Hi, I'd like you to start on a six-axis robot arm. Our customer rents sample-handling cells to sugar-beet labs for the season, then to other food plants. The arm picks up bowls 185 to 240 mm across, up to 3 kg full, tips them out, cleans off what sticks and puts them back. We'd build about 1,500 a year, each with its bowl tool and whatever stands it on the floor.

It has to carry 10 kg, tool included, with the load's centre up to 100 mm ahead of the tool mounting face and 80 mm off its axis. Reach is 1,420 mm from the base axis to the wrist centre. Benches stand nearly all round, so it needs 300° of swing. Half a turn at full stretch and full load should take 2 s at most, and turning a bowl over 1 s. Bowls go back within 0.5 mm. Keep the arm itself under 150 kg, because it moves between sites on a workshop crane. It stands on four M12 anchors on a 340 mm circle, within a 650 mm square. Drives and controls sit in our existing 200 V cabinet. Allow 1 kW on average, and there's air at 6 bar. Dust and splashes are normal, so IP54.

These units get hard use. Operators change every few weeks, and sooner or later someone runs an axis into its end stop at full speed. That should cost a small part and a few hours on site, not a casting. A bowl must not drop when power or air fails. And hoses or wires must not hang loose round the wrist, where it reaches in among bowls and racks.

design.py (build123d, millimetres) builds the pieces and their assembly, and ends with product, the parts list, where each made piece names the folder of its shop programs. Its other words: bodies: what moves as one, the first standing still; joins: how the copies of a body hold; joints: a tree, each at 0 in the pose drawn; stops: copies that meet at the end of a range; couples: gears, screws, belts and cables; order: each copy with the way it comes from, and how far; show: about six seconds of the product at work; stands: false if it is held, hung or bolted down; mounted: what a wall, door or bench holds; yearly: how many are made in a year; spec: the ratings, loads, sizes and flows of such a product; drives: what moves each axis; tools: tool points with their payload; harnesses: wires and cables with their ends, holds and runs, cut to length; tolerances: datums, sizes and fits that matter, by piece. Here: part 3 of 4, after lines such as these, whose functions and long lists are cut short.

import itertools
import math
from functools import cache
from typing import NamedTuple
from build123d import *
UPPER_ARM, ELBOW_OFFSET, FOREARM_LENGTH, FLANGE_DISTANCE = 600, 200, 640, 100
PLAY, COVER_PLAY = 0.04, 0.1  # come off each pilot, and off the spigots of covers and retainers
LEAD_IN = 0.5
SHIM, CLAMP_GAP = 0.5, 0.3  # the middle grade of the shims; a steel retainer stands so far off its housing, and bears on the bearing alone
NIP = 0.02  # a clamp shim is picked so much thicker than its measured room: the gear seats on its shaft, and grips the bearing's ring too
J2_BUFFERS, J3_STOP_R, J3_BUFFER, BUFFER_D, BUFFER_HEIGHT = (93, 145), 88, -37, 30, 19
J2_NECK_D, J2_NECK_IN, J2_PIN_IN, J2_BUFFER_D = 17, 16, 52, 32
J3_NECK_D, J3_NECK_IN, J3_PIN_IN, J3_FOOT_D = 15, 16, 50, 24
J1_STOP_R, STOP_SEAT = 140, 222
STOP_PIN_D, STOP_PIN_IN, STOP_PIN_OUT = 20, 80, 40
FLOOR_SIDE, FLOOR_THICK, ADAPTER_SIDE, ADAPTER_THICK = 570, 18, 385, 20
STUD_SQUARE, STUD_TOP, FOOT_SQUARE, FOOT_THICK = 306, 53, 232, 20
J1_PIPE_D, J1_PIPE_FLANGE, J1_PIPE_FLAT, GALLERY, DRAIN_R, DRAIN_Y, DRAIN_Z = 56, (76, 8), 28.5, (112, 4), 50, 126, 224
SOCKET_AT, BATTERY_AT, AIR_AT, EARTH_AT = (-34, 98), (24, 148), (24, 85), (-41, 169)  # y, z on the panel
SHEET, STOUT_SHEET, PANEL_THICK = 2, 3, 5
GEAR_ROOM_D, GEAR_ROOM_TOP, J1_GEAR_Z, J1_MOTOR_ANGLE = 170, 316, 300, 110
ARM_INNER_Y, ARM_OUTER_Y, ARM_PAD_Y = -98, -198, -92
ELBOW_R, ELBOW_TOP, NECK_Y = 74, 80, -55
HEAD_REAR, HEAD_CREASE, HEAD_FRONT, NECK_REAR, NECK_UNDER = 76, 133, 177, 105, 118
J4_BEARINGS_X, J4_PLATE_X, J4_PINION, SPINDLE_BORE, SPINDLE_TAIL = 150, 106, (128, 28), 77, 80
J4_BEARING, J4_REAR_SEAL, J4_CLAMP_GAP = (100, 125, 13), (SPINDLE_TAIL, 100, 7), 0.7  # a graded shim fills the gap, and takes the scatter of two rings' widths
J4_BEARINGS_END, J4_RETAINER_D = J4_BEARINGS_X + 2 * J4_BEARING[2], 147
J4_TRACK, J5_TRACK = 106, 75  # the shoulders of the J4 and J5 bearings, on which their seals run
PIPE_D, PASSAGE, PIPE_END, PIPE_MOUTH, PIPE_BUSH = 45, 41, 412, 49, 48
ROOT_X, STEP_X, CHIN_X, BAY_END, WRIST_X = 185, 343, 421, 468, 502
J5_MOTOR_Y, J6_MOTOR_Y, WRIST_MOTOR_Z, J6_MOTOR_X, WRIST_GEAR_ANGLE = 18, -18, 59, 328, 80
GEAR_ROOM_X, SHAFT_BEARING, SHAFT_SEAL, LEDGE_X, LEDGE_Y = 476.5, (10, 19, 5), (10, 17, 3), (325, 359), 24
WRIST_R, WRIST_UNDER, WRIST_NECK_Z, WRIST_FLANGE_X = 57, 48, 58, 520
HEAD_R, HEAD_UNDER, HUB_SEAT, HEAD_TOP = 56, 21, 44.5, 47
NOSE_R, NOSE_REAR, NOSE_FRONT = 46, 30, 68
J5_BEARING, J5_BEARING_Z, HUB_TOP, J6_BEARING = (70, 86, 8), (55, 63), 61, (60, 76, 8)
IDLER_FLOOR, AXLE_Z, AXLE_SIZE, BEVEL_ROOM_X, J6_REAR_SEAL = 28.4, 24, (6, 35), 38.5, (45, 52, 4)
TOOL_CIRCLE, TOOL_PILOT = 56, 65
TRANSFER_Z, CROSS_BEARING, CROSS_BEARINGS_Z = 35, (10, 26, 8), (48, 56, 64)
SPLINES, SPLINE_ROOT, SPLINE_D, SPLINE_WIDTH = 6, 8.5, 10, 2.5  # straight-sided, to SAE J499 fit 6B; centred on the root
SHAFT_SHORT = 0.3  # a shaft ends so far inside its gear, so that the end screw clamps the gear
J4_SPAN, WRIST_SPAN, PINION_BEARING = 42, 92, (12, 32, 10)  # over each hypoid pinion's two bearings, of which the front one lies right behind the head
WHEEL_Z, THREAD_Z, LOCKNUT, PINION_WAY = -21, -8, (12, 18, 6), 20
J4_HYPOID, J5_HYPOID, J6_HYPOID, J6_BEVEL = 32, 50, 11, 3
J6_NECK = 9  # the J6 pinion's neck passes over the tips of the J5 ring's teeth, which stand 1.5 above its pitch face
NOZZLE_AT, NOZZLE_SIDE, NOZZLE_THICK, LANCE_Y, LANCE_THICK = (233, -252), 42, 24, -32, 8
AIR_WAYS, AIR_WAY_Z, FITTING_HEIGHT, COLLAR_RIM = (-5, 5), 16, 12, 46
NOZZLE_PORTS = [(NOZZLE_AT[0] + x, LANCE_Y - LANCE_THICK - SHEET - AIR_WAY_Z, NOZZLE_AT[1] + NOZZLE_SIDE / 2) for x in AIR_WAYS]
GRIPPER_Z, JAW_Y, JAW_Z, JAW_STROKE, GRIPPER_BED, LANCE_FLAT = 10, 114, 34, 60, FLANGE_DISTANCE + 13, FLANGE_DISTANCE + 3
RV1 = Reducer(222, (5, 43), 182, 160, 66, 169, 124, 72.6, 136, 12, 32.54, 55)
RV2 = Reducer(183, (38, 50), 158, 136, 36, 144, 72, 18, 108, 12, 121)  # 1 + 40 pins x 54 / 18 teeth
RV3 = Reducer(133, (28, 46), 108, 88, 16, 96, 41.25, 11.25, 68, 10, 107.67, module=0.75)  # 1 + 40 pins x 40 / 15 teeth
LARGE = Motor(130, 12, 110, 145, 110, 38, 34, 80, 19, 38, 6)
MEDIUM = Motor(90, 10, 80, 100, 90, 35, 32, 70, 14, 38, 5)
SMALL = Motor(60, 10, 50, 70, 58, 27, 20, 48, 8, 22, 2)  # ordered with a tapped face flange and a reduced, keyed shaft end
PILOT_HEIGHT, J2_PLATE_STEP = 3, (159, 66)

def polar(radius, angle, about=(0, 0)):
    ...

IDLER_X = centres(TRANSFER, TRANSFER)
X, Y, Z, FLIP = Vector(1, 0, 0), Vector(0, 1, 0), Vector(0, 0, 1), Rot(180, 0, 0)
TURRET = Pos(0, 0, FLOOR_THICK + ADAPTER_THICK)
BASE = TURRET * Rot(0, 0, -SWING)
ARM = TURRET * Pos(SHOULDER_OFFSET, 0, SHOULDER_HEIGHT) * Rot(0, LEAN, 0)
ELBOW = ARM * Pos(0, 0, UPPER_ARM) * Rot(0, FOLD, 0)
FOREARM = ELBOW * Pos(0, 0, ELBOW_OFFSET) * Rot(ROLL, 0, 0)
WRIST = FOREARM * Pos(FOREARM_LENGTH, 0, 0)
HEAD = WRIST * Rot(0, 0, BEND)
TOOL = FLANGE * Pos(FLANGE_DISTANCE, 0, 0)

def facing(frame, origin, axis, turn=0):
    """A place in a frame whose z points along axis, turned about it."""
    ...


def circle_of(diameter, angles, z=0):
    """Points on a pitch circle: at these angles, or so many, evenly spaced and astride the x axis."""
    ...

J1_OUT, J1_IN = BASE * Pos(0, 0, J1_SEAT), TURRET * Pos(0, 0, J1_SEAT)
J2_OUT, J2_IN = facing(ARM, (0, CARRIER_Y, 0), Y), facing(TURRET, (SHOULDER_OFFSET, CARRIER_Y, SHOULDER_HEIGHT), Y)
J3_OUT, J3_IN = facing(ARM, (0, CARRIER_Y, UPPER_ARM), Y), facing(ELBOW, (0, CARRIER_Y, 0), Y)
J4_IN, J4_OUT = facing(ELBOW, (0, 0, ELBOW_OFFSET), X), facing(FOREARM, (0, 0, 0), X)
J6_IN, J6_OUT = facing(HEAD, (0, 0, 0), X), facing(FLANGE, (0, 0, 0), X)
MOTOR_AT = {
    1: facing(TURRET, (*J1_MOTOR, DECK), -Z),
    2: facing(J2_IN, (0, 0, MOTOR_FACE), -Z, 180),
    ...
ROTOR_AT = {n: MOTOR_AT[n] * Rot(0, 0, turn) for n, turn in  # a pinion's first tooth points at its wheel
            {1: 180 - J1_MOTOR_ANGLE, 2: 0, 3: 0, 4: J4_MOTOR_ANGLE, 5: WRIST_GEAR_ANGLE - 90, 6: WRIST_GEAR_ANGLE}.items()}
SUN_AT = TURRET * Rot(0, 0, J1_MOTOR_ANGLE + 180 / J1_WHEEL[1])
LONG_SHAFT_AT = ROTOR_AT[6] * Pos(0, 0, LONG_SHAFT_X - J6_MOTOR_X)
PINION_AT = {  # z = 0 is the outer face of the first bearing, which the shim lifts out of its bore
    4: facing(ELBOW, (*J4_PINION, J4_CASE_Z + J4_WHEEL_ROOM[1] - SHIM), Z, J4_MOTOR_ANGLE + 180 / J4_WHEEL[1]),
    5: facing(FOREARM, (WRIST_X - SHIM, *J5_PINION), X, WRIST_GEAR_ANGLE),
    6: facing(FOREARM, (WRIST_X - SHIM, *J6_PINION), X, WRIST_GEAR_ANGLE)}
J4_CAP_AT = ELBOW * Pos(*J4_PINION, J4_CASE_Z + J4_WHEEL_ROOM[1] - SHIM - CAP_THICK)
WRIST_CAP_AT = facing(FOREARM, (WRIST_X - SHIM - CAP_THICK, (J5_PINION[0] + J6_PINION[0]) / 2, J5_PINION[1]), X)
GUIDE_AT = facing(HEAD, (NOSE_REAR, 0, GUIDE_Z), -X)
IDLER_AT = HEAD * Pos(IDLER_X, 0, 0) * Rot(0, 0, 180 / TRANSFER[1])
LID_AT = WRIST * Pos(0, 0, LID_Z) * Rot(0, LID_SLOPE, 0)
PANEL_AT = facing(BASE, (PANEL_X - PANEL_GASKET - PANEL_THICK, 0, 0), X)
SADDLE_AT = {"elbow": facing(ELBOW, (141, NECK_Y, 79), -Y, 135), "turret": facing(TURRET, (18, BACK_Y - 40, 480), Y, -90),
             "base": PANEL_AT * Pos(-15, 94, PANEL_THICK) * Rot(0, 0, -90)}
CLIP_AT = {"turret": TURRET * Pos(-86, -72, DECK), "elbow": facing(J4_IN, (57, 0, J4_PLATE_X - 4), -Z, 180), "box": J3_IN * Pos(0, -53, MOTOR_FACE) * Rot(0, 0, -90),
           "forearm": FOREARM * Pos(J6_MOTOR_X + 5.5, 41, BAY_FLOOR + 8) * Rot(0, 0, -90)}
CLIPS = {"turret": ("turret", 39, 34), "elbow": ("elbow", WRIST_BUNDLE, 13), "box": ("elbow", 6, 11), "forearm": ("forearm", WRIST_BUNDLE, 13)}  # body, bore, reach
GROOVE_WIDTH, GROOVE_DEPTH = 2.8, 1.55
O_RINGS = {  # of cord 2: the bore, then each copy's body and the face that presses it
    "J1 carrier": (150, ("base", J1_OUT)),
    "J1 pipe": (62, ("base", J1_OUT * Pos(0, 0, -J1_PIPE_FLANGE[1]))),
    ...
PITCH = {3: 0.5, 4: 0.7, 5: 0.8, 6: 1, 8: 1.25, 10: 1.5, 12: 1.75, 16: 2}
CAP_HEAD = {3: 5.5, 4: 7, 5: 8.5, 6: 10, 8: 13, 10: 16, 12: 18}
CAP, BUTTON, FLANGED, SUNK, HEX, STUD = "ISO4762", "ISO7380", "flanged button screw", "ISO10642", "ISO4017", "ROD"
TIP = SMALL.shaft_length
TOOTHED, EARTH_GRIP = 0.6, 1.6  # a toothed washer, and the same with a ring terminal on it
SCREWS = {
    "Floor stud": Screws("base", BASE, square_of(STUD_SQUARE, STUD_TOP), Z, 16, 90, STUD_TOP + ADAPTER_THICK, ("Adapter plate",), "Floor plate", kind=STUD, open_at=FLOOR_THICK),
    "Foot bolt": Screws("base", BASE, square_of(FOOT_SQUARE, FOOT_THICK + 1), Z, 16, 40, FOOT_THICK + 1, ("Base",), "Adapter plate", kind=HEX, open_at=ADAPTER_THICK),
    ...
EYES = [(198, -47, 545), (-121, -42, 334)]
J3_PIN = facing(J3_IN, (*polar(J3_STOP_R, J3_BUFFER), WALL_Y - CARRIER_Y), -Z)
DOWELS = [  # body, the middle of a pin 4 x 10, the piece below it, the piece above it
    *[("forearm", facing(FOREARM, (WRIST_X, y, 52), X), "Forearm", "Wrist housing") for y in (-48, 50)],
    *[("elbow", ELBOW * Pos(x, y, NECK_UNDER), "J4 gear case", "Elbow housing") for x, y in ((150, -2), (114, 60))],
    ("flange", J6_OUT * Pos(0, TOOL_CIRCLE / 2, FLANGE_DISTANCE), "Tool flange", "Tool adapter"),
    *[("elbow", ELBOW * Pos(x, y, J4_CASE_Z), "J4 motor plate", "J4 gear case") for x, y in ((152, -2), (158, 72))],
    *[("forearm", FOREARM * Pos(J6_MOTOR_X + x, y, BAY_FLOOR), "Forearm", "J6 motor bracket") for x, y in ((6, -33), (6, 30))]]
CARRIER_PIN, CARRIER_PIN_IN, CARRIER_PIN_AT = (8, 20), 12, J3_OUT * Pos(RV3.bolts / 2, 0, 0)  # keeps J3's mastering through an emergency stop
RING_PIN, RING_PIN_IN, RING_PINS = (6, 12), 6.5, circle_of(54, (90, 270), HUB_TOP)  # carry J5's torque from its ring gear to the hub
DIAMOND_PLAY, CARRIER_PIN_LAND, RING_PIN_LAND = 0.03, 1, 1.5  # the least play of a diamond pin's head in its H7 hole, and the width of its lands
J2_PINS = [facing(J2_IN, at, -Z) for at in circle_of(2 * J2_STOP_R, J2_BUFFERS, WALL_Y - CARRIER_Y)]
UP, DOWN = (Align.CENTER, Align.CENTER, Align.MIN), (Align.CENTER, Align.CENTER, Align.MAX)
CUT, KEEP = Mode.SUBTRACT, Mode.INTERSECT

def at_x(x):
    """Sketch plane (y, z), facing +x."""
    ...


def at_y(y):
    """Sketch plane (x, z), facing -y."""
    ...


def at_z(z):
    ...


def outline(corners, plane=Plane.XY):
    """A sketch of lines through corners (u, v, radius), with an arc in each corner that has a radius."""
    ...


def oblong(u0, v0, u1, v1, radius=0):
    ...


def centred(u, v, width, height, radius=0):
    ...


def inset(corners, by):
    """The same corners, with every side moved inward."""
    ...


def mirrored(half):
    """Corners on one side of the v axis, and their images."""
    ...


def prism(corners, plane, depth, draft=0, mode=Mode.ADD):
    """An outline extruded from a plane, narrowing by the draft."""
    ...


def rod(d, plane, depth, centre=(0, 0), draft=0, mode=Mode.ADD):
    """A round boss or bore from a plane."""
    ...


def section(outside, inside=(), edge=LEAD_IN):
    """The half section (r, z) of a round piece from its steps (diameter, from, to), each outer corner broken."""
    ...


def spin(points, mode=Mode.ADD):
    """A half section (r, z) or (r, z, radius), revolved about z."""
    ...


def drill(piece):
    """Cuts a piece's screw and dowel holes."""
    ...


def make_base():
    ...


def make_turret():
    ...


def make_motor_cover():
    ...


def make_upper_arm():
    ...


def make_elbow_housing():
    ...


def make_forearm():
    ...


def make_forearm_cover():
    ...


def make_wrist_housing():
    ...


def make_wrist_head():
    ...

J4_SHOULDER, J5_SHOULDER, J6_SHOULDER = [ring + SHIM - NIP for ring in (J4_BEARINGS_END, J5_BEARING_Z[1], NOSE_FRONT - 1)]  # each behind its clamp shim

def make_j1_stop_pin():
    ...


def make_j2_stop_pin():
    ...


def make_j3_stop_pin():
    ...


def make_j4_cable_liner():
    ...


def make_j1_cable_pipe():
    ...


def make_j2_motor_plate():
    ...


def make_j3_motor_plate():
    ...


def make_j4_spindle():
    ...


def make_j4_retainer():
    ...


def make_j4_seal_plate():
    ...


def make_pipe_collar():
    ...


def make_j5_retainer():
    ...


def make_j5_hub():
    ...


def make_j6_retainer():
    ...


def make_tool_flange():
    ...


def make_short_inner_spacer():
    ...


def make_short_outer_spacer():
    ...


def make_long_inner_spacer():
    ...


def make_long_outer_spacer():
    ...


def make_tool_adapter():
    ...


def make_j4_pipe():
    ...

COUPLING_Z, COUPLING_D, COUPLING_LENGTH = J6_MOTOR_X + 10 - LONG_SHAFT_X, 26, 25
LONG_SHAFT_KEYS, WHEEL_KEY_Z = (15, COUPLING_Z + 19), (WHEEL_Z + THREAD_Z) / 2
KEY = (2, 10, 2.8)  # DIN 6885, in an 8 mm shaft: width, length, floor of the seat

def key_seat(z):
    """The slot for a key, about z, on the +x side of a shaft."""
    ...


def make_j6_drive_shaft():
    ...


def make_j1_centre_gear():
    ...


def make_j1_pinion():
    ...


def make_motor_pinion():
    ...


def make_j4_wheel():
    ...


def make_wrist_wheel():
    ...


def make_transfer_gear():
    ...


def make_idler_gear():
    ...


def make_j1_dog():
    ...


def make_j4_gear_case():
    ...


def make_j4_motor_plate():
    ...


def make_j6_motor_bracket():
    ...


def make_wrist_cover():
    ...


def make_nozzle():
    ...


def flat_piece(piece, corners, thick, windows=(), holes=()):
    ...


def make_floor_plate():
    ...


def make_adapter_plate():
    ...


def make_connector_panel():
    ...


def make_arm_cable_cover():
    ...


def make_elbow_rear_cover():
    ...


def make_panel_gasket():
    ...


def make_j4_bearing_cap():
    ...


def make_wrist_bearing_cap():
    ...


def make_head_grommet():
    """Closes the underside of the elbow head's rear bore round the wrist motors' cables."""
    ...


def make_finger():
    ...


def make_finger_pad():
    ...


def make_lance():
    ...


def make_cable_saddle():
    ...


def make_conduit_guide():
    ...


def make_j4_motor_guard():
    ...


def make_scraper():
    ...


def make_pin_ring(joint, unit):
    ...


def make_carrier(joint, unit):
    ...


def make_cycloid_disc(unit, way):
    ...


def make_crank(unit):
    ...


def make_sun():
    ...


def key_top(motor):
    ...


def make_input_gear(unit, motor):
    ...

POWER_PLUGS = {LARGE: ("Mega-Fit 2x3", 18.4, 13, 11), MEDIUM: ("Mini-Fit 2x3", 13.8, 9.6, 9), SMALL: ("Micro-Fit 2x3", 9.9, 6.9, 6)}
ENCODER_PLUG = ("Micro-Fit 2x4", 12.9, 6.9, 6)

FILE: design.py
def motor_section(motor):
    """A square with its corners cut back behind the screws."""
    half = motor.side / 2
    flat = (motor.circle / 2 - motor.flange * 0.65) * math.sqrt(2) - half
    return mirrored([(flat, -half, 2), (half, -flat, 2), (half, flat, 2), (flat, half, 2)])


def sockets(motor):
    """Mouths of the power and encoder sockets, each with z pointing out."""
    turn, reach = (45, motor.circle / 2) if motor is SMALL else (0, motor.side / 2 + 10)
    return [facing(Rot(0, 0, turn), (r, 0, -motor.stator - z), X, 0 if motor is SMALL else 90) for r, z in ((reach, motor.brake / 2), (motor.cap / 2 + 7, motor.brake + motor.encoder / 2))]


def socket(place, width, height, depth):
    with Locations(place):
        Box(width + 3, height + 3, depth + 3, align=DOWN)
        Box(width + 0.4, height + 0.4, depth, align=DOWN, mode=CUT)


def make_stator(size, motor):
    with BuildPart() as stator:
        prism(centred(0, 0, motor.side, motor.side, motor.side / 12), at_z(0), -motor.flange)
        prism(motor_section(motor), at_z(0), -motor.stator)
        spin(section([(motor.pilot - PLAY, -1, PILOT_HEIGHT)]))
        rod(motor.side * 0.56, at_z(-motor.flange), motor.flange + 6 - motor.stator, mode=CUT)
        rod(motor.shaft + 4.1, at_z(PILOT_HEIGHT), -motor.stator - PILOT_HEIGHT, mode=CUT)
        drill(f"{size} stator")
    return stator.part


def make_rotor(size, motor):
    journal, tail, disc = motor.shaft + 4, -motor.stator - motor.brake - 6, -motor.stator - 6
    with BuildPart() as rotor:
        spin(section([(journal, tail, disc), (motor.side * 0.6, disc, disc + 4), (journal, disc + 4, 6.1 - motor.stator),
                      (motor.side * 0.56 - 1, 6.1 - motor.stator, -motor.flange - 0.1), (journal, -motor.flange - 0.1, 8), (motor.shaft - 0.01, 8, motor.shaft_length)], edge=0.3))
        prism(oblong(motor.shaft / 2 - 1, -motor.key / 2, key_top(motor), motor.key / 2), at_z(10), motor.shaft_length - 12)
        drill(f"{size} rotor")
    return rotor.part


def make_brake(motor):
    with BuildPart() as brake:
        prism(motor_section(motor), at_z(-motor.stator), -motor.brake)
        rod(motor.side * 0.6 + 2, at_z(-motor.stator), -6.3, mode=CUT)
        rod(motor.shaft + 5, at_z(-motor.stator), -motor.brake, mode=CUT)
        socket(sockets(motor)[0], *POWER_PLUGS[motor][1:])
    return brake.part

def make_encoder(motor):
    z = -motor.stator - motor.brake
    with BuildPart() as encoder:
        spin([(0, z - motor.encoder), (motor.cap / 2, z - motor.encoder, 6), (motor.cap / 2, z), (motor.shaft / 2 + 3, z), (motor.shaft / 2 + 3, z - 7), (0, z - 7)])
        socket(sockets(motor)[1], *ENCODER_PLUG[1:])
    return encoder.part


# ---- Bought units: lapped hypoid and bevel sets, drawn to their pitch faces
def face_flutes(inner, outer, count, z, spiral):
    with Locations(at_z(z)), PolarLocations((inner + outer) / 4, count):
        Box(outer - inner, 1.4, 3, rotation=(0, 0, spiral), mode=CUT)


def make_hypoid_pinion(joint, span, head_d, head_from, head_to, neck=0):
    with BuildPart() as pinion:
        spin(section([(8 - 0.01, WHEEL_Z + SHAFT_SHORT, THREAD_Z), (PINION_BEARING[0], THREAD_Z, span), (17, span, span + 3),
                      (head_d - 0.6, span + 3, head_from), (head_d, head_from, head_to)], edge=0.3))
        if neck:
            spin([(neck / 2, span + 3, 2), (head_d, span + 3), (head_d, head_from), (neck / 2, head_from, 1.5)], CUT)
        with Locations(at_z((head_from + head_to) / 2)), PolarLocations(head_d / 2, 5):
            Box(3, 1.6, 16, rotation=(35, 0, 0), mode=CUT)
        extrude(key_seat(WHEEL_KEY_Z), 3, mode=CUT)
        drill(f"{joint} hypoid pinion")
    return pinion.part


def make_j4_ring_gear():
    face = J4_PINION[0] + 8.3
    with BuildPart() as gear:
        spin(section([(122, face, 145), (108, 145, J4_BEARINGS_X)], [(98, face, 142), (SPINDLE_TAIL + PLAY, 142, J4_BEARINGS_X)]))
        face_flutes(98, 122, 2 * J4_HYPOID, face, 30)
        drill("J4 ring gear")
    return gear.part


def make_j5_ring_gear():
    ledge = CROSS_BEARINGS_Z[2] - NIP / 2
    with BuildPart() as gear:
        spin(section([(J5_BEARING[0] - PLAY, HUB_TOP, J5_SHOULDER), (J5_TRACK, J5_SHOULDER, 67), (84, 67, 74)], [(33, HUB_TOP, ledge), (22, ledge, 67), (64, 67, 74)]))
        face_flutes(64, 84, J5_HYPOID, 74, 30)
        drill("J5 ring gear")
    return gear.part


def make_j6_ring_gear():
    journal, end = (CROSS_BEARINGS_Z[0], CROSS_BEARINGS_Z[2] + SHIM), TRANSFER_Z + SHAFT_SHORT
    with BuildPart() as gear:
        with Locations(at_z(end)), PolarLocations(SPLINE_D / 4, SPLINES):  # ground to a push fit in the gear's slots
            Box(SPLINE_D / 2, SPLINE_WIDTH - 0.01, journal[0] - end, align=UP)
        spin(section([(SPLINE_D - 0.05, end, journal[1])], edge=0.3), KEEP)
        spin(section([(SPLINE_ROOT - 0.01, end, journal[0]), (10, *journal), (14, journal[1], 67.6), (56, 67.6, 74)], edge=0.3))
        rod(40, at_z(74), -2.5, mode=CUT)
        face_flutes(40, 56, 3 * J6_HYPOID, 74, -30)
        drill("J6 ring gear")
    return gear.part


def make_bevel_pinion():
    with BuildPart() as pinion:
        spin([(3.005, 28.6), (28.6 / J6_BEVEL - 0.2, 28.6), (36 / J6_BEVEL - 0.2, 36), (6.01, 36), (6.01, HUB_SEAT - SHIM), (3.005, HUB_SEAT - SHIM)])
        with Locations(at_z(31.5)), PolarLocations(31.5 / J6_BEVEL, 16):
            Box(2.4, 1.4, 7, rotation=(0, 18, 0), mode=CUT)
        prism(oblong(5, -1.5, 7.2, 1.5), at_z(36), 8)
    return pinion.part


def make_bevel_ring():
    cone = [(r, IDLER_X + r / J6_BEVEL + 0.2) for r in (29.5, 35.5)]
    with BuildPart() as ring:
        spin([(PASSAGE / 2, 35), (J6_REAR_SEAL[0] / 2, 35, 1), (J6_REAR_SEAL[0] / 2, 43), (29.5, 43), *cone, (35.5, 50), (32.5, 50), (32.5, NOSE_FRONT - 9),
              (30 - PLAY / 2, NOSE_FRONT - 9), (30 - PLAY / 2, NOSE_FRONT - 7), (PASSAGE / 2, NOSE_FRONT - 7)])
        with Locations(at_z(IDLER_X + 11)), PolarLocations(33, 16 * J6_BEVEL):
            Box(8, 1.4, 2.4, rotation=(0, -18, 0), mode=CUT)
        drill("J6 bevel ring")
    return ring.part


# ---- Standard parts
def make_ring(bore, outside, width, edge=0):
    with BuildPart() as ring:
        spin(section([(outside, 0, width)], [(bore, 0, width)], edge))
    return ring.part


def make_race(bore, outside, width, inner):
    """One ring of a bearing; the rolling elements are a ridge on the inner ring."""
    middle, step, z = (bore + outside) / 4, (outside - bore) / 12, width / 2
    with BuildPart() as race:
        if inner:
            spin([(bore / 2, 0), (middle - step, 0), (middle - step, z - 1.4 * step), (middle, z - 1.4 * step), (middle + 1.4 * step, z),
                  (middle, z + 1.4 * step), (middle - step, z + 1.4 * step), (middle - step, width), (bore / 2, width)])
        else:
            spin([(outside / 2, 0), (outside / 2, width), (middle + 0.05, width), (middle + 0.05, z + 1.4 * step), (middle + 1.4 * step + 0.05, z),
                  (middle + 0.05, z - 1.4 * step), (middle + 0.05, 0)])
    return race.part


def make_lip_seal(bore, outside, width):
    r0, r1 = bore / 2, outside / 2
    with BuildPart() as seal:
        spin([(r0, 0), (r0 + 1.2, 0), (r0 + 1.8, width - 1.2), (r1 - 1.2, width - 1.2), (r1 - 1.2, 0), (r1, 0), (r1, width), (r0 + 0.8, width), (r0, 1)])
    return seal.part


def make_o_ring(bore):
    with BuildPart() as ring:
        Torus(bore / 2 + 1, 1)
    return ring.part


def hexagon(across, plane, depth, mode=Mode.ADD):
    return prism([(*polar(across / math.sqrt(3), a), 0) for a in range(0, 360, 60)], plane, depth, mode=mode)


@cache
def make_screw(kind, size, length):
    height = {CAP: size, BUTTON: 0.55 * size, FLANGED: 0.7 * size, SUNK: 0}.get(kind)
    with BuildPart() as screw:
        rod(size, at_z(0), -length)
        if kind == CAP:
            rod(CAP_HEAD[size], at_z(0), height)
        elif kind in (BUTTON, FLANGED):
            rim = size * (1.175 if kind == FLANGED else 0.95 if size < 6 else 0.875)
            spin([(0, 0), (rim, 0), (rim, 0.15 * height), (0.75 * size, 0.55 * height), (0.4 * size, height), (0, height)])
        elif kind == SUNK:
            rod(2.24 * size, at_z(0), -0.62 * size, draft=45)
        elif kind == HEX:
            hexagon(1.5 * size, at_z(0), 0.625 * size)
        if height is not None:
            hexagon(size * (0.75 if kind == CAP else 0.6), at_z(height), -size * (0.55 if kind == CAP else 0.35), CUT)
    return screw.part


def make_nut(size, across, height):
    with BuildPart() as nut:
        hexagon(across, at_z(0), height)
        r = across / 2
        spin([(size / 2, 0), (r, 0), (r + 2, 1.5), (r + 2, height - 1.5), (r, height), (size / 2, height)], KEEP)
    return nut.part


def make_pin(d, length):
    with BuildPart() as pin:
        spin(section([(d, 0, length)], edge=0.3))
    return pin.part


def make_diamond_pin(d, length, sunk, land):
    """Its head is ground under size and relieved toward the pilot, so that it takes torque alone; the round shank ends below the joint face."""
    shank = sunk - LEAD_IN
    with BuildPart() as pin:
        spin(section([(d, 0, shank), (d - DIAMOND_PLAY, shank, length)], edge=0.3))
        for way in (-1, 1):
            relief = [(way * x, y, 0) for x, y in ((land / 2, d / 2), (d / 2 - 0.5, 0), (land / 2, -d / 2), (d, -d / 2), (d, d / 2))]
            prism(relief, at_z(shank), length, mode=CUT)
    return pin.part


def make_key():
    with BuildPart() as key:
        extrude(key_seat(0), KEY[0])
    return key.part


def make_coupling():
    """Its one disc centres the long shaft's rear end and lets it tilt, so the shaft is borne at two points only."""
    middle = COUPLING_LENGTH / 2
    with BuildPart() as coupling:
        spin(section([(COUPLING_D, 0, middle - 1), (COUPLING_D - 4, middle - 1, middle + 1), (COUPLING_D, middle + 1, COUPLING_LENGTH)], [(SMALL.shaft, 0, COUPLING_LENGTH)], 0.3))
        prism(oblong(0, -SMALL.key / 2, 5, SMALL.key / 2), at_z(0), COUPLING_LENGTH, mode=CUT)
    return coupling.part


def make_lifting_eye():
    with BuildPart() as eye:
        spin([(0, -13), (4, -13), (4, 0), (10, 0), (10, 3), (6, 7), (0, 7)])
        with Locations(Pos(0, 0, 18.5) * Rot(90, 0, 0)):
            Torus(14, 4)
    return eye.part


def make_clip(bore, reach):
    """A lined P-clip along y: its screw stands on the origin, its loop lies reach along x."""
    with BuildPart() as clip:
        prism(oblong(-7, -7, reach, 7), at_z(0), 2)
        rod(bore + 4, at_y(7), 14, (reach, bore / 2 + 2.5))
        rod(bore, at_y(7), 14, (reach, bore / 2 + 2.5), mode=CUT)
        rod(6.4, at_z(0), 2, mode=CUT)
    return clip.part


def make_base_socket():
    with BuildPart() as housing:
        prism(centred(*SOCKET_AT, 43, 113, 4), at_z(0), -4)
        prism(centred(*SOCKET_AT, 43, 93, 4), at_z(0), -24)
        prism(centred(*SOCKET_AT, 34, 88, 3), at_z(0), 12)
        for way in (-1, 1):  # locking lever
            prism(centred(SOCKET_AT[0] + way * 22.5, SOCKET_AT[1], 2, 60), at_z(-8), -28)
        drill("Base socket")
    return housing.part


def make_supply_hood():
    with BuildPart() as hood:
        prism(centred(*SOCKET_AT, 43, 93, 6), at_z(-24), -14)
        loft([outline(centred(*SOCKET_AT, 43, 93, 6), at_z(-38)), outline(centred(*SOCKET_AT, 40, 70, 8), at_z(-88))])
        for z in (-17, 17):
            hexagon(27, at_z(-88).shift_origin((SOCKET_AT[0], SOCKET_AT[1] + z, -88)), -16)
    return hood.part


CELL_AT = [(BATTERY_AT[0] + y, BATTERY_AT[1] + z) for y in (-13, 13) for z in (-12, 12)]


def make_battery_box():
    with BuildPart() as box:
        prism(centred(*BATTERY_AT, 62, 80, 6), at_z(0), -2)
        prism(centred(*BATTERY_AT, 58, 54, 9), at_z(0), 52)
        for centre in CELL_AT:
            rod(14.8, at_z(-2), 50.5, centre, mode=CUT)
        drill("Battery box")
    return box.part


def make_air_union():
    with BuildPart() as union:
        spin(section([(14, -14, -4), (19, -4, 0), (12, 0, 18)], [(5, -14, 18)]))
    return union.part


def make_conduit_collar():
    """Its rim is shut in between the flange and the tool."""
    with BuildPart() as collar:
        spin(section([(PASSAGE - 0.4, -12, 0), (COLLAR_RIM, 0, 2)], [(34, -12, 2)], 0))
    return collar.part


def make_nozzle_fitting():
    with BuildPart() as fitting:
        spin(section([(5, -10, 0), (9, 0, FITTING_HEIGHT)], [(3, -10, FITTING_HEIGHT)], 0.3))
    return fitting.part


BOX_PLAN, GLANDS, TOOL_GLAND = oblong(-64, -62, 48, 18, 5), [(x, z) for z in (134, 108) for x in (-33, 10)], (-76, -4, 120)


def make_terminal_box():
    with BuildPart() as box:
        prism(BOX_PLAN, at_z(ELBOW_TOP), 178 - ELBOW_TOP)
        prism(inset(BOX_PLAN, 3), at_z(ELBOW_TOP + 3), 100, mode=CUT)
        for x, y, _ in SCREWS["Box lid screw"].points:
            rod(10, at_z(ELBOW_TOP), 178 - ELBOW_TOP, (x, y))
        for x, z in GLANDS:
            hexagon(17, at_y(-62).shift_origin((x, -62, z)), 4)
            rod(15, at_y(-66), 10, (x, z), 8)
        for centre in GLANDS[:2]:  # the spare glands are plugged
            rod(6, at_y(-59), 17, centre, mode=CUT)
        rod(15, at_x(TOOL_GLAND[0]), BOX_PLAN[0][0] - TOOL_GLAND[0], TOOL_GLAND[1:])
        drill("Terminal box")
    return box.part


VALVE_PORTS = [(x, y) for x in (53, 67) for y in (44, 58)]


def make_valve_block():
    with BuildPart() as valves:
        prism(oblong(HEAD_REAR - SHEET - 28, 35, HEAD_REAR - SHEET, 69, 2), at_z(ELBOW_OFFSET + 2), 28)
        for centre in VALVE_PORTS:
            rod(10, at_z(ELBOW_OFFSET + 30), 8, centre)
        drill("Valve block")
    return valves.part


def make_gripper_body():
    with BuildPart() as body:
        prism(oblong(13, GRIPPER_Z, 63, GRIPPER_Z + 60, 2), at_y(140), 280)
        for way in (-1, 1):  # a T-slot for each jaw
            middle = way * (JAW_Y - JAW_STROKE / 2)
            prism(centred(middle, JAW_Z, 36 + JAW_STROKE, 12.1), at_x(63), -5, mode=CUT)
            prism(centred(middle, JAW_Z, 36 + JAW_STROKE, 22.1), at_x(58.05), -16.1, mode=CUT)
            for d, x, z in ((16, 27.5, 54), (16, 27.5, 26), (8, 50, 34)):  # the cylinders' end caps and the guide's plug
                rod(d, at_y(way * 140), way * 2.5, (x, z), mode=CUT)
        drill("Gripper body")
    return body.part


def make_gripper_jaw():
    with BuildPart() as jaw:
        for x0, x1, height in ((42, 58, 22), (58, 82, 12)):  # the head in the T-slot, and the tongue that carries the finger
            prism(oblong(x0, JAW_Z - height / 2, x1, JAW_Z + height / 2), at_y(18), 36)
        drill("Gripper jaw")
    return jaw.part


# ---- The parts list
class Piece(NamedTuple):
    make: object
    facts: dict
    places: list  # (body, place) of each copy


YELLOW, DARK, BLACK, STEEL = "#e6c52e paint", "#45484a paint", "blackened steel", "steel"
CAST_ALU, ALU, GEAR_STEEL, SHAFT_STEEL, FREE_STEEL = "aluminium A356", "aluminium 6061-T6", "case-hardening steel 16MnCr5", "steel C45", "free-cutting steel 11SMnPb30"
PLATE, SHEET_STEEL, STAINLESS, ACETAL, RUBBER = "mild steel S235", "steel DC01", "stainless steel 304", "acetal (POM)", "rubber NBR"


def made(make, material, finish, *places):
    return Piece(make, {"folder": make.__name__.removeprefix("make_"), "material": material, "finish": finish}, list(places))


def bought(name, make, sizes, finish, grams, *places, material="steel"):
    facts = {"bought": name, "finish": finish} | ({"material": material, "grams": grams} if grams else {})
    return Piece(lambda: make(*sizes), facts, list(places))


def bearing(piece, name, sizes, grams, *seats):
    """Both rings of a bearing; seats are (outer ring's body, inner ring's body, place)."""
    return {f"{piece} {ring} ring": bought(name, make_race, (*sizes, k), STEEL, grams / 2, *[(s[k], s[2]) for s in seats]) for k, ring in enumerate(("outer", "inner"))}


def lip_seal(sizes, body, place):
    return bought("radial lip seal NBR {} x {} x {}".format(*sizes), make_lip_seal, sizes, "black rubber", round(sizes[1] / 5), (body, place), material="rubber NBR")


def shim(bore, outside, *places, thick=SHIM, grades="0.3 to 1"):
    grams = round(0.006 * thick * (outside ** 2 - bore ** 2), 1)
    return bought(f"shim ring {bore} x {outside}, graded {grades} in steps of 0.02", make_ring, (bore + 0.1, outside - 0.1, thick), STEEL, grams, *places)


def reducer(joint, name, unit, share, case, carrier):
    """The parts of one cycloidal reducer; share: grams of ring, carrier, disc, crank and bearing; case and carrier are (body, place)."""
    (housing, fixed), (output, turning) = case, carrier
    return {
        f"{joint} pin ring": bought(name, make_pin_ring, (joint, unit), BLACK, share[0], case),
        f"{joint} carrier": bought(name, make_carrier, (joint, unit), STEEL, share[1], carrier),
        f"{joint} first disc": bought(name, make_cycloid_disc, (unit, 1), STEEL, share[2], (output, turning * Pos(0, 0, 17))),
        f"{joint} second disc": bought(name, make_cycloid_disc, (unit, -1), STEEL, share[2], (output, turning * Pos(0, 0, 26))),
        f"{joint} crank": bought(name, make_crank, (unit,), STEEL, share[3], *[(output, turning * Pos(p)) for p in circle_of(unit.cranks, (0, 120, 240))]),
        **bearing(f"{joint} main bearing", name, (unit.carrier - PLAY, unit.carrier + 14, 7), share[4], *[(housing, output, fixed * Pos(0, 0, z)) for z in (9.5, 35.5)]),
        f"{joint} oil seal": bought(name, make_lip_seal, (unit.carrier - PLAY, unit.carrier + 14, 4), "black rubber", 20, (housing, fixed * Pos(0, 0, 9) * FLIP), material="rubber NBR")}


def motors(size, name, motor, grams, *axes):
    """Stator, rotor, brake and encoder of the servo motors of one size; axes are (number, body)."""
    fixed = [(body, MOTOR_AT[n]) for n, body in axes]
    return {
        f"{size} stator": bought(name, make_stator, (size, motor), "black paint", round(grams * 0.52), *fixed),
        f"{size} rotor": bought(name, make_rotor, (size, motor), STEEL, round(grams * 0.26), *[(f"J{n} rotor", ROTOR_AT[n]) for n, _ in axes]),
        f"{size} brake": bought(name, make_brake, (motor,), "black paint", round(grams * 0.19), *fixed),
        f"{size} encoder": bought(name, make_encoder, (motor,), "#c0281e plastic", round(grams * 0.03), *fixed, material="PBT-GF30")}


def screws(s):
    steel = "zinc steel" if s.size == 16 else BLACK
    piece = bought(f"{s.kind} M{s.size}x{s.length}", make_screw, (s.kind, s.size, s.length), steel, 0, *[(s.body, facing(s.frame, p, s.axis)) for p in s.points])
    if s.kind == FLANGED:
        piece.facts.update(material="steel", threads=[{"male": True, "d": s.size, "pitch": PITCH[s.size], "from": [0, 0, -s.grip], "to": [0, 0, -s.length]}])
    return piece


def under(name, by):
    """Places this far below the heads of some screws."""
    s = SCREWS[name]
    return [(s.body, facing(s.frame, p, s.axis) * Pos(0, 0, -by)) for p in s.points]


RV1_NAME, RV2_NAME, RV3_NAME = "hollow cycloidal reducer RV-50C, ratio 32.54", "cycloidal reducer RV-60N, ratio 121", "cycloidal reducer RV-25N, ratio 107.67"
J4_SET, J5_SET, J6_SET = [f"hypoid reducer gear set, lapped pair, ratio {ratio}" for ratio in (J4_HYPOID, J5_HYPOID, J6_HYPOID)]
BEVEL_SET = "bevel reducer gear set, lapped pair, ratio 3, with a needle cage in the pinion"
GRIPPER, BOX, BATTERY = "pneumatic wide gripper, two cylinders of 25 mm bore, 6 bar, with a jaw position switch", "terminal box 112 x 80 x 102, IP65, with four glands", "gasketed battery box for 4 cells, 6 V, with leads and 0.5 A fuse"
MATCHED = "universally matched, light preload"
CONNECTOR = "modular heavy-duty connector, size 16, with 16 A contacts for the motors"
VALVES = "block of two solenoid valves, 24 V 1 W, with a sensor input: a detented 5/2 with two coils behind a check valve, and a normally closed 2/2 with two outlets"
SIDE_AT = facing(TOOL, (0, LANCE_Y, 0), -Y)
SPANS = {4: ("elbow", J4_SPAN), 5: ("forearm", WRIST_SPAN), 6: ("forearm", WRIST_SPAN)}
PIECES = {
    # Floor and base
    "Floor plate": made(make_floor_plate, PLATE, "#5f5a54 paint", ("base", BASE * Pos(0, 0, -FLOOR_THICK - ADAPTER_THICK))),
    "Adapter plate": made(make_adapter_plate, PLATE, "#8f8f80 paint", ("base", BASE * Pos(0, 0, -ADAPTER_THICK))),
    "Washer": bought("ISO7089 M16", make_ring, (17, 30, 3), "zinc steel", 0, *under("Floor stud", STUD_TOP), *under("Foot bolt", 3)),
    "Stud nut": bought("ISO4032 M16", make_nut, (16, 24, 14.8), "zinc steel", 0, *under("Floor stud", STUD_TOP - 3)),
    "Base": made(make_base, "cast iron", DARK, ("base", BASE)),
    "Connector panel": made(make_connector_panel, PLATE, DARK, ("base", PANEL_AT)),
    "Panel gasket": made(make_panel_gasket, RUBBER, "black rubber", ("base", PANEL_AT * Pos(0, 0, PANEL_THICK))),
    "Toothed washer": bought("toothed lock washer DIN 6798 A, M5", make_ring, (5.3, 10, TOOTHED), "zinc steel", 0.3, *under("Earth screw", EARTH_GRIP), *under("Arm earth screw", EARTH_GRIP)),
    "Base socket": bought(CONNECTOR, make_base_socket, (), "grey paint", 350, ("base", PANEL_AT), material="aluminium"),
    "Supply hood": bought(CONNECTOR, make_supply_hood, (), "#6b6d70 paint", 400, ("base", PANEL_AT), material="aluminium"),
    "Battery box": bought(BATTERY, make_battery_box, (), "black plastic", 70, ("base", PANEL_AT), material="ABS"),
    "Battery lid": bought("lid of the battery box", flat_piece, ("Battery lid", centred(*BATTERY_AT, 62, 80, 6), 2, (), [(8.5, at[:2]) for at in SCREWS["Battery box screw"].points]),
                          "black plastic", 10, ("base", PANEL_AT * Pos(0, 0, -4)), material="ABS"),
    "Backup cell": bought("CELL AA", make_pin, (14.5, 50.5), STEEL, 0, *[("base", PANEL_AT * Pos(*at, -2)) for at in CELL_AT]),
    "Air union": bought("push-in bulkhead union M12 for 6 mm hose", make_air_union, (), "nickel", 25, ("base", PANEL_AT * Pos(*AIR_AT)), material="brass"),
    "J1 stop pin": made(make_j1_stop_pin, SHAFT_STEEL, BLACK, ("base", BASE * Pos(J1_STOP_R, 0, STOP_SEAT))),
    "J1 buffer": bought("urethane buffer tube 19.5 x 30 x 40, 90 Shore A", make_ring, (STOP_PIN_D - 0.5, BUFFER_D, STOP_PIN_OUT, 1), "black plastic", 19,
                        ("base", BASE * Pos(J1_STOP_R, 0, STOP_SEAT)), material="TPU"),
    "J1 dog": made(make_j1_dog, "alloy steel 42CrMo4", YELLOW, ("turret", TURRET)),
    # J1 and the turret
    **{f"{ring} O-ring": bought(f"ORING {bore}x2", make_o_ring, (bore,), "black rubber", 0, *[(body, face * Pos(0, 0, -GROOVE_DEPTH / 2)) for body, face in faces])
       for ring, (bore, *faces) in O_RINGS.items()},
    "J1 cable pipe": made(make_j1_cable_pipe, SHAFT_STEEL, BLACK, ("base", J1_OUT)),
    **reducer("J1", RV1_NAME, RV1, (5000, 3900, 900, 290, 200), ("turret", J1_IN), ("base", J1_OUT)),
    "J1 sun": bought(RV1_NAME, make_sun, (), STEEL, 380, ("J1 sun", SUN_AT)),
    **bearing("J1 sun bearing", RV1_NAME, (65, 85, 10), 130, ("base", "J1 sun", J1_OUT * Pos(0, 0, 42))),
    **bearing("Sun bearing", "ball bearing 6813, 65 x 85 x 10", (65, 85, 10), 130, ("turret", "J1 sun", TURRET * Pos(0, 0, GEAR_ROOM_TOP))),
    "J1 centre gear": made(make_j1_centre_gear, GEAR_STEEL, STEEL, ("J1 sun", SUN_AT * Pos(0, 0, J1_GEAR_Z))),
    "Turret": made(make_turret, CAST_ALU, YELLOW, ("turret", TURRET)),
    "J1 pipe seal": lip_seal((J1_PIPE_D, 70, 7), "turret", TURRET * Pos(0, 0, GEAR_ROOM_TOP + 12)),
    **motors("Large", "AC servo motor 130 mm, 200 V, 8 N m, 4000 rpm, with 8 N m brake and absolute encoder", LARGE, 9600, (1, "turret"), (2, "turret")),
    "J1 pinion": made(make_j1_pinion, GEAR_STEEL, STEEL, ("J1 rotor", ROTOR_AT[1] * Pos(0, 0, LARGE.shaft_length) * FLIP)),
    "End washer": bought("washer DIN 440 M6", make_ring, (6.6, 22, 2), STEEL, 5, *under("J1 pinion screw", 2)),
    "Motor cover": made(make_motor_cover, CAST_ALU, YELLOW, ("turret", TURRET)),
    "Lifting eye": bought("eye bolt DIN 580 M8", make_lifting_eye, (), "zinc steel", 60, *[("turret", TURRET * Pos(at)) for at in EYES]),
    "J2 stop pin": made(make_j2_stop_pin, "alloy steel 42CrMo4", BLACK, *[("turret", at) for at in J2_PINS]),
    "J2 buffer": bought("urethane buffer tube 16.5 x 32 x 19, 90 Shore A", make_ring, (J2_NECK_D - 0.5, J2_BUFFER_D, BUFFER_HEIGHT, LEAD_IN), "black plastic", 13,
                        *[("turret", at) for at in J2_PINS], material="TPU"),
    "J3 stop pin": made(make_j3_stop_pin, "alloy steel 42CrMo4", BLACK, ("elbow", J3_PIN)),
    "Stop buffer": bought("urethane buffer tube 14.5 x 30 x 19, 90 Shore A", make_ring, (J3_NECK_D - 0.5, BUFFER_D, BUFFER_HEIGHT, LEAD_IN), "black plastic", 12,
                          ("elbow", J3_PIN), material="TPU"),
    # J2, the upper arm, J3
    **reducer("J2", RV2_NAME, RV2, (2100, 3350, 700, 290, 200), ("turret", J2_IN), ("upper arm", J2_OUT)),
    "J2 input gear": bought(RV2_NAME, make_input_gear, (RV2, LARGE), STEEL, 110, ("J2 rotor", ROTOR_AT[2])),
    "J2 motor plate": made(make_j2_motor_plate, ALU, "aluminium", ("turret", J2_IN)),
    "Upper arm": made(make_upper_arm, CAST_ALU, YELLOW, ("upper arm", ARM)),
    "Arm cable cover": made(make_arm_cable_cover, SHEET_STEEL, YELLOW, ("upper arm", facing(ARM, (0, ARM_OUTER_Y, 0), -Y))),
    **reducer("J3", RV3_NAME, RV3, (1250, 1330, 250, 120, 110), ("elbow", J3_IN), ("upper arm", J3_OUT)),
    "J3 input gear": bought(RV3_NAME, make_input_gear, (RV3, MEDIUM), STEEL, 60, ("J3 rotor", ROTOR_AT[3])),
    "J3 motor plate": made(make_j3_motor_plate, ALU, "aluminium", ("elbow", J3_IN)),
    **motors("Medium", "AC servo motor 90 mm, 200 V, 4 N m, 5000 rpm, with 3 N m brake and absolute encoder", MEDIUM, 4800, (3, "elbow")),
    # Elbow and J4
    "Elbow housing": made(make_elbow_housing, CAST_ALU, YELLOW, ("elbow", ELBOW)),
    "Cable saddle": made(make_cable_saddle, PLATE, YELLOW, *SADDLE_AT.items()),
    **{f"{name.title()} clip": bought(f"lined P-clip {sizes[0]} mm", make_clip, sizes, "zinc steel", sizes[0] // 2, (body, CLIP_AT[name])) for name, (body, *sizes) in CLIPS.items()},
    **bearing("J4 bearing", f"angular contact ball bearing 7820, 100 x 125 x 13, {MATCHED}", J4_BEARING, 310,
              *[("elbow", "forearm", J4_IN * Pos(0, 0, J4_BEARINGS_X + x)) for x in (0, J4_BEARING[2])]),
    "J4 ring shim": shim(118, J4_BEARING[1], ("elbow", J4_IN * Pos(0, 0, J4_BEARINGS_X - SHIM))),
    "J4 clamp shim": shim(J4_BEARING[0], J4_TRACK, ("forearm", J4_OUT * Pos(0, 0, J4_BEARINGS_END))),
    "J4 retainer shim": shim(141, J4_RETAINER_D, ("elbow", J4_IN * Pos(0, 0, HEAD_FRONT)), thick=J4_CLAMP_GAP, grades="0.1 to 1.3"),
    "J4 spindle": made(make_j4_spindle, SHAFT_STEEL, BLACK, ("forearm", J4_OUT)),
    "J4 retainer": made(make_j4_retainer, ALU, YELLOW, ("elbow", J4_IN)),
    "J4 front seal": lip_seal((J4_TRACK, 120, 6), "elbow", J4_IN * Pos(0, 0, 178)),
    "J4 ring gear": bought(J4_SET, make_j4_ring_gear, (), STEEL, 520, ("forearm", J4_OUT)),
    "J4 hypoid pinion": bought(J4_SET, make_hypoid_pinion, ("J4", J4_SPAN, 16, 56, 70), STEEL, 90, ("J4 pinion", PINION_AT[4])),
    "J4 seal plate": made(make_j4_seal_plate, ALU, "aluminium", ("elbow", J4_IN)),
    "J4 cable liner": made(make_j4_cable_liner, ACETAL, "white plastic", ("elbow", J4_IN)),
    "J4 rear seal": lip_seal(J4_REAR_SEAL, "elbow", J4_IN * Pos(0, 0, J4_PLATE_X + 8) * FLIP),
    "Elbow rear cover": made(make_elbow_rear_cover, SHEET_STEEL, YELLOW, ("elbow", J4_IN * Pos(0, 0, HEAD_REAR - SHEET))),
    "Head grommet": made(make_head_grommet, RUBBER, "black rubber", ("elbow", ELBOW)),
    "Pipe collar": made(make_pipe_collar, ALU, "aluminium", ("elbow", J4_IN)),
    "J4 pipe": made(make_j4_pipe, ALU, "aluminium", ("elbow", J4_IN)),
    "Pipe bush": bought("steel-backed PTFE plain bush 45 x 48 x 10", make_ring, (PIPE_D + 0.25, PIPE_BUSH + 0.05, 10, LEAD_IN), STEEL, 14, ("forearm", J4_OUT * Pos(0, 0, PIPE_END - 10))),
    "J4 gear case": made(make_j4_gear_case, ALU, YELLOW, ("elbow", ELBOW)),
    "J4 motor plate": made(make_j4_motor_plate, ALU, YELLOW, ("elbow", ELBOW)),
    "J4 motor guard": made(make_j4_motor_guard, PLATE, YELLOW, ("elbow", ELBOW)),
    **motors("Small", "AC servo motor 60 mm, 200 V, 0.65 N m, 6000 rpm, with 0.65 N m brake, absolute encoder, flange tapped 4 x M5 and 8 mm keyed shaft",
             SMALL, 1400, (4, "elbow"), (5, "forearm"), (6, "forearm")),
    "Motor pinion": made(make_motor_pinion, GEAR_STEEL, STEEL, *[(f"J{n} rotor", at * Pos(0, 0, TIP) * FLIP) for n, at in ((4, ROTOR_AT[4]), (5, ROTOR_AT[5]), (6, LONG_SHAFT_AT))]),
    "J4 wheel": made(make_j4_wheel, GEAR_STEEL, STEEL, ("J4 pinion", PINION_AT[4] * Pos(0, 0, WHEEL_Z))),
    **bearing("Pinion bearing", f"angular contact ball bearing 7201 B, 12 x 32 x 10, {MATCHED}", PINION_BEARING, 36,
              *[(body, f"J{n} pinion", PINION_AT[n] * Pos(0, 0, z)) for n, (body, span) in SPANS.items() for z in (span - PINION_BEARING[2], 0)]),
    "Pinion shim": shim(22, PINION_BEARING[1], *[(body, PINION_AT[n] * Pos(0, 0, span)) for n, (body, span) in SPANS.items()]),

    "Pinion locknut": bought("ISO4035 M12x1", make_nut, LOCKNUT, STEEL, 0, *[(f"J{n} pinion", PINION_AT[n] * Pos(0, 0, -LOCKNUT[2])) for n in SPANS]),
    "J4 bearing cap": made(make_j4_bearing_cap, PLATE, BLACK, ("elbow", J4_CAP_AT)),
    "Wrist bearing cap": made(make_wrist_bearing_cap, PLATE, BLACK, ("forearm", WRIST_CAP_AT)),
    **bearing("Cross shaft bearing", f"angular contact ball bearing 7000 A, 10 x 26 x 8, {MATCHED}", CROSS_BEARING, 19, *[("wrist head", "J6 cross shaft", HEAD * Pos(0, 0, z)) for z in CROSS_BEARINGS_Z[:2]]),
    **bearing("Shaft bearing", "sealed ball bearing 6800-2RS, 10 x 19 x 5", SHAFT_BEARING, 5, ("forearm", "J6 rotor", LONG_SHAFT_AT * Pos(0, 0, 3))),
    "J6 shaft seal": lip_seal(SHAFT_SEAL, "forearm", facing(FOREARM, (BAY_END + SHAFT_SEAL[2], J6_MOTOR_Y, WRIST_MOTOR_Z), -X)),
    "Short inner spacer": made(make_short_inner_spacer, FREE_STEEL, STEEL, ("J4 pinion", PINION_AT[4] * Pos(0, 0, PINION_BEARING[2]))),
    "Short outer spacer": made(make_short_outer_spacer, FREE_STEEL, STEEL, ("elbow", PINION_AT[4] * Pos(0, 0, PINION_BEARING[2]))),
    "Key": bought("parallel key DIN 6885 A 2 x 2 x 10", make_key, (), STEEL, 0.3, *[(f"J{n} pinion", PINION_AT[n] * Pos(0, 0, WHEEL_KEY_Z)) for n in SPANS],
                  *[("J6 rotor", LONG_SHAFT_AT * Pos(0, 0, z)) for z in LONG_SHAFT_KEYS]),
    "Cross shaft washer": bought("washer ISO 7093 M4", make_ring, (4.3, 12, 1), STEEL, 0.8, *under("Transfer gear screw", 1)),
    "Dowel": bought("ISO2338 4x10", make_pin, (4, 10), STEEL, 0, *[(body, at * Pos(0, 0, -5)) for body, at, _, _ in DOWELS]),
    "J3 carrier dowel": bought("hardened and ground diamond pin 8 m6 x 20, head 7.97 h6, lands 1", make_diamond_pin, (*CARRIER_PIN, CARRIER_PIN_IN, CARRIER_PIN_LAND), STEEL, 7,
                              ("upper arm", CARRIER_PIN_AT * Pos(0, 0, -CARRIER_PIN_IN))),
    # Forearm and wrist
    "Forearm": made(make_forearm, CAST_ALU, YELLOW, ("forearm", FOREARM)),
    "Forearm cover": made(make_forearm_cover, CAST_ALU, YELLOW, ("forearm", FOREARM)),
    "J6 motor bracket": made(make_j6_motor_bracket, ALU, "aluminium", ("forearm", FOREARM)),
    "J6 drive shaft": made(make_j6_drive_shaft, SHAFT_STEEL, STEEL, ("J6 rotor", LONG_SHAFT_AT)),
    "J6 coupling": bought("single-disc servo coupling 26 x 25, 2 N m, keyed clamp hubs, bore 8", make_coupling, (), "aluminium", 30,
                          ("J6 rotor", LONG_SHAFT_AT * Pos(0, 0, COUPLING_Z)), material="aluminium"),
    "Wrist housing": made(make_wrist_housing, CAST_ALU, YELLOW, ("forearm", FOREARM)),
    "Wrist cover": made(make_wrist_cover, ALU, YELLOW, ("forearm", LID_AT)),
    "Wrist wheel": made(make_wrist_wheel, GEAR_STEEL, STEEL, *[(f"J{n} pinion", PINION_AT[n] * Pos(0, 0, WHEEL_Z)) for n in (5, 6)]),
    "Long inner spacer": made(make_long_inner_spacer, FREE_STEEL, STEEL, *[(f"J{n} pinion", PINION_AT[n] * Pos(0, 0, PINION_BEARING[2])) for n in (5, 6)]),
    "Long outer spacer": made(make_long_outer_spacer, FREE_STEEL, STEEL, *[("forearm", PINION_AT[n] * Pos(0, 0, PINION_BEARING[2])) for n in (5, 6)]),
    "J5 hypoid pinion": bought(J5_SET, make_hypoid_pinion, ("J5", WRIST_SPAN, 13.6, 102, 114), STEEL, 115, ("J5 pinion", PINION_AT[5])),
    "J6 hypoid pinion": bought(J6_SET, make_hypoid_pinion, ("J6", WRIST_SPAN, 13.6, 114, 124, J6_NECK), STEEL, 115, ("J6 pinion", PINION_AT[6])),
    **bearing("J5 bearing", "crossed roller bearing RA7008, 70 x 86 x 8", J5_BEARING, 100, ("forearm", "wrist head", WRIST * Pos(0, 0, J5_BEARING_Z[0]))),
    "J5 ring shim": shim(81, J5_BEARING[1], ("forearm", WRIST * Pos(0, 0, J5_BEARING_Z[1]))),
    "J5 clamp shim": shim(J5_BEARING[0], J5_TRACK, ("wrist head", HEAD * Pos(0, 0, J5_BEARING_Z[1]))),
    "J6 clamp shim": shim(J6_BEARING[0], TOOL_PILOT, ("flange", J6_OUT * Pos(0, 0, NOSE_FRONT - 1))),
    "Cross bearing shim": shim(20, CROSS_BEARING[1], ("wrist head", HEAD * Pos(0, 0, CROSS_BEARINGS_Z[0] - SHIM))),
    "J6 ring shim": shim(CROSS_BEARING[0], 16, ("J6 cross shaft", HEAD * Pos(0, 0, CROSS_BEARINGS_Z[2]))),
    "Bevel pinion shim": shim(AXLE_SIZE[0], 18, ("wrist head", HEAD * Pos(IDLER_X, 0, HUB_SEAT - SHIM))),
    "Bevel ring shim": shim(72, 76, ("wrist head", J6_IN * Pos(0, 0, NOSE_FRONT - 9 - SHIM))),
    "J5 retainer": made(make_j5_retainer, SHAFT_STEEL, BLACK, ("forearm", WRIST)),
    "J5 seal": lip_seal((J5_TRACK, 85, 5), "forearm", WRIST * Pos(0, 0, WRIST_UNDER + 5) * FLIP),
    "J5 hub": made(make_j5_hub, SHAFT_STEEL, BLACK, ("wrist head", HEAD)),
    "J5 ring gear": bought(J5_SET, make_j5_ring_gear, (), STEEL, 270, ("wrist head", HEAD)),
    "J5 ring dowel": bought("hardened and ground diamond pin 6 m6 x 12, head 5.97 h6, lands 1.5", make_diamond_pin, (*RING_PIN, RING_PIN_IN, RING_PIN_LAND), STEEL, 2.3,
                            *[("wrist head", HEAD * Pos(at) * Pos(0, 0, -RING_PIN_IN) * Rot(0, 0, 90)) for at in RING_PINS]),
    "J6 ring gear": bought(J6_SET, make_j6_ring_gear, (), STEEL, 110, ("J6 cross shaft", HEAD)),
    "Transfer gear": made(make_transfer_gear, GEAR_STEEL, STEEL, ("J6 cross shaft", HEAD * Pos(0, 0, TRANSFER_Z))),
    "Idler gear": made(make_idler_gear, GEAR_STEEL, STEEL, ("J6 idler", IDLER_AT * Pos(0, 0, 36))),
    "Idler axle": bought("hardened and ground pin ISO 8734, 6 m6 x 35", make_pin, AXLE_SIZE, STEEL, 7.7, ("wrist head", HEAD * Pos(IDLER_X, 0, AXLE_Z))),
    "J6 bevel pinion": bought(BEVEL_SET, make_bevel_pinion, (), STEEL, 22, ("J6 idler", IDLER_AT)),
    "J6 bevel ring": bought(BEVEL_SET, make_bevel_ring, (), STEEL, 300, ("flange", J6_OUT)),
    "Wrist head": made(make_wrist_head, CAST_ALU, YELLOW, ("wrist head", HEAD)),
    "Conduit guide": made(make_conduit_guide, STAINLESS, "stainless steel", ("wrist head", GUIDE_AT)),
    **bearing("J6 bearing", "crossed roller bearing RA6008, 60 x 76 x 8", J6_BEARING, 90, ("wrist head", "flange", J6_IN * Pos(0, 0, NOSE_FRONT - 9))),
    "J6 retainer": made(make_j6_retainer, SHAFT_STEEL, BLACK, ("wrist head", J6_IN)),
    "J6 seal": lip_seal((TOOL_PILOT, 73, 4), "wrist head", J6_IN * Pos(0, 0, 88)),
    "J6 rear seal": lip_seal(J6_REAR_SEAL, "wrist head", J6_IN * Pos(0, 0, BEVEL_ROOM_X) * FLIP),
    "Tool flange": made(make_tool_flange, SHAFT_STEEL, BLACK, ("flange", J6_OUT)),
    # Tool and what serves it
    "Terminal box": bought(BOX, make_terminal_box, (), "#b9bcbd plastic", 260, ("elbow", ELBOW), material="PC"),
    "Box lid": bought("lid of the terminal box", flat_piece, ("Box lid", BOX_PLAN, 4), "#b9bcbd plastic", 40, ("elbow", ELBOW * Pos(0, 0, 178)), material="PC"),
    "Valve block": bought(VALVES, make_valve_block, (), "white plastic", 150, ("elbow", ELBOW), material="aluminium"),
    "Tool adapter": made(make_tool_adapter, ALU, "aluminium", ("flange", J6_OUT)),
    "Conduit collar": bought("flanged conduit end collar, size 25", make_conduit_collar, (), "black plastic", 6, ("flange", J6_OUT * Pos(0, 0, FLANGE_DISTANCE)), material="PA6"),
    "Gripper body": bought(GRIPPER, make_gripper_body, (), "aluminium", 1700, ("flange", TOOL), material="aluminium"),
    "Gripper jaw": bought(GRIPPER, make_gripper_jaw, (), "aluminium", 80, ("near jaw", TOOL * Pos(0, -JAW_Y, 0)), ("far jaw", TOOL * Pos(0, JAW_Y, 0)), material="aluminium"),
    "Finger": made(make_finger, STAINLESS, "stainless steel", ("near jaw", TOOL * Pos(0, 0, 22)), ("far jaw", TOOL * Pos(0, 0, 28) * FLIP)),
    "Finger pad": made(make_finger_pad, RUBBER, "white plastic", ("near jaw", TOOL * Pos(0, 0, 12)), ("far jaw", TOOL * Pos(0, 0, 22) * FLIP)),
    "Lance": made(make_lance, STAINLESS, "stainless steel", ("flange", SIDE_AT)),
    "Scraper": made(make_scraper, STAINLESS, "stainless steel", ("flange", SIDE_AT * Pos(0, 0, LANCE_THICK))),
    "Nozzle": made(make_nozzle, ACETAL, "white plastic", ("flange", SIDE_AT * Pos(0, 0, LANCE_THICK + SHEET))),
    "Nozzle fitting": bought("push-in fitting M5, long thread, for 5 mm hose", make_nozzle_fitting, (), "nickel", 5, *[("flange", TOOL * Pos(at)) for at in NOZZLE_PORTS], material="brass"),
    **{name: screws(s) for name, s in SCREWS.items()},
}
for threaded, thread_d, thread_end in (("Air union", 12, 12), ("Lifting eye", 8, -13), ("Nozzle fitting", 5, -10)):
    PIECES[threaded].facts["threads"] = [{"male": True, "d": thread_d, "pitch": PITCH[thread_d], "from": [0, 0, 0], "to": [0, 0, thread_end]}]
for axis_number in SPANS:
    PIECES[f"J{axis_number} hypoid pinion"].facts["threads"] = [{"male": True, "d": LOCKNUT[0], "pitch": 1, "from": [0, 0, THREAD_Z], "to": [0, 0, 2]}]


def copies(piece):
    shape = PIECES[piece].make()
    return [place * shape for _, place in PIECES[piece].places]


if __name__ == "__main__":
    assembly = Compound(children=[
        *copies("Floor plate"),  # Floor plate
        *copies("Adapter plate"),  # Adapter plate
        *copies("Washer"),  # Washer
        *copies("Stud nut"),  # Stud nut
        *copies("Base"),  # Base
        *copies("Connector panel"),  # Connector panel
        *copies("Panel gasket"),  # Panel gasket
        *copies("Toothed washer"),  # Toothed washer
        *copies("Base socket"),  # Base socket
        *copies("Supply hood"),  # Supply hood
        *copies("Battery box"),  # Battery box
        *copies("Battery lid"),  # Battery lid
        *copies("Backup cell"),  # Backup cell
        *copies("Air union"),  # Air union
        *copies("J1 buffer"),  # J1 buffer
        *copies("J1 stop pin"),  # J1 stop pin
        *copies("J1 dog"),  # J1 dog
        *copies("J1 carrier O-ring"),  # J1 carrier O-ring
        *copies("J1 pipe O-ring"),  # J1 pipe O-ring
        *copies("J1 case O-ring"),  # J1 case O-ring
        *copies("J2 carrier O-ring"),  # J2 carrier O-ring
        *copies("J2 case O-ring"),  # J2 case O-ring
        *copies("J3 carrier O-ring"),  # J3 carrier O-ring
        *copies("J3 case O-ring"),  # J3 case O-ring
        *copies("Large pilot O-ring"),  # Large pilot O-ring
        *copies("Medium pilot O-ring"),  # Medium pilot O-ring
        *copies("Small pilot O-ring"),  # Small pilot O-ring
        *copies("J1 cable pipe"),  # J1 cable pipe
        *copies("J1 pin ring"),  # J1 pin ring
        *copies("J1 carrier"),  # J1 carrier
        *copies("J1 first disc"),  # J1 first disc
        *copies("J1 second disc"),  # J1 second disc
        *copies("J1 crank"),  # J1 crank
        *copies("J1 main bearing outer ring"),  # J1 main bearing outer ring
        *copies("J1 main bearing inner ring"),  # J1 main bearing inner ring
        *copies("J1 oil seal"),  # J1 oil seal
        *copies("J1 sun"),  # J1 sun
        *copies("J1 sun bearing outer ring"),  # J1 sun bearing outer ring
        *copies("J1 sun bearing inner ring"),  # J1 sun bearing inner ring
        *copies("Sun bearing outer ring"),  # Sun bearing outer ring
        *copies("Sun bearing inner ring"),  # Sun bearing inner ring
        *copies("J1 centre gear"),  # J1 centre gear
        *copies("Turret"),  # Turret
        *copies("J1 pipe seal"),  # J1 pipe seal
        *copies("Large stator"),  # Large stator
        *copies("Large rotor"),  # Large rotor
        *copies("Large brake"),  # Large brake
        *copies("Large encoder"),  # Large encoder
        *copies("J1 pinion"),  # J1 pinion
        *copies("End washer"),  # End washer
        *copies("Motor cover"),  # Motor cover
        *copies("Lifting eye"),  # Lifting eye
        *copies("J2 stop pin"),  # J2 stop pin
        *copies("J2 buffer"),  # J2 buffer
        *copies("J3 stop pin"),  # J3 stop pin
        *copies("Stop buffer"),  # Stop buffer
        *copies("J2 pin ring"),  # J2 pin ring
        *copies("J2 carrier"),  # J2 carrier
        *copies("J2 first disc"),  # J2 first disc
        *copies("J2 second disc"),  # J2 second disc
        *copies("J2 crank"),  # J2 crank
        *copies("J2 main bearing outer ring"),  # J2 main bearing outer ring
        *copies("J2 main bearing inner ring"),  # J2 main bearing inner ring
        *copies("J2 oil seal"),  # J2 oil seal
        *copies("J2 input gear"),  # J2 input gear
        *copies("J2 motor plate"),  # J2 motor plate
        *copies("Upper arm"),  # Upper arm
        *copies("Arm cable cover"),  # Arm cable cover
        *copies("J3 pin ring"),  # J3 pin ring
        *copies("J3 carrier"),  # J3 carrier
        *copies("J3 first disc"),  # J3 first disc
        *copies("J3 second disc"),  # J3 second disc
        *copies("J3 crank"),  # J3 crank
        *copies("J3 main bearing outer ring"),  # J3 main bearing outer ring
        *copies("J3 main bearing inner ring"),  # J3 main bearing inner ring
        *copies("J3 oil seal"),  # J3 oil seal
        *copies("J3 input gear"),  # J3 input gear
        *copies("J3 motor plate"),  # J3 motor plate
        *copies("Medium stator"),  # Medium stator
        *copies("Medium rotor"),  # Medium rotor
        *copies("Medium brake"),  # Medium brake
        *copies("Medium encoder"),  # Medium encoder
        *copies("Elbow housing"),  # Elbow housing
        *copies("Cable saddle"),  # Cable saddle
        *copies("Turret clip"),  # Turret clip
        *copies("Elbow clip"),  # Elbow clip
        *copies("Box clip"),  # Box clip
        *copies("Forearm clip"),  # Forearm clip
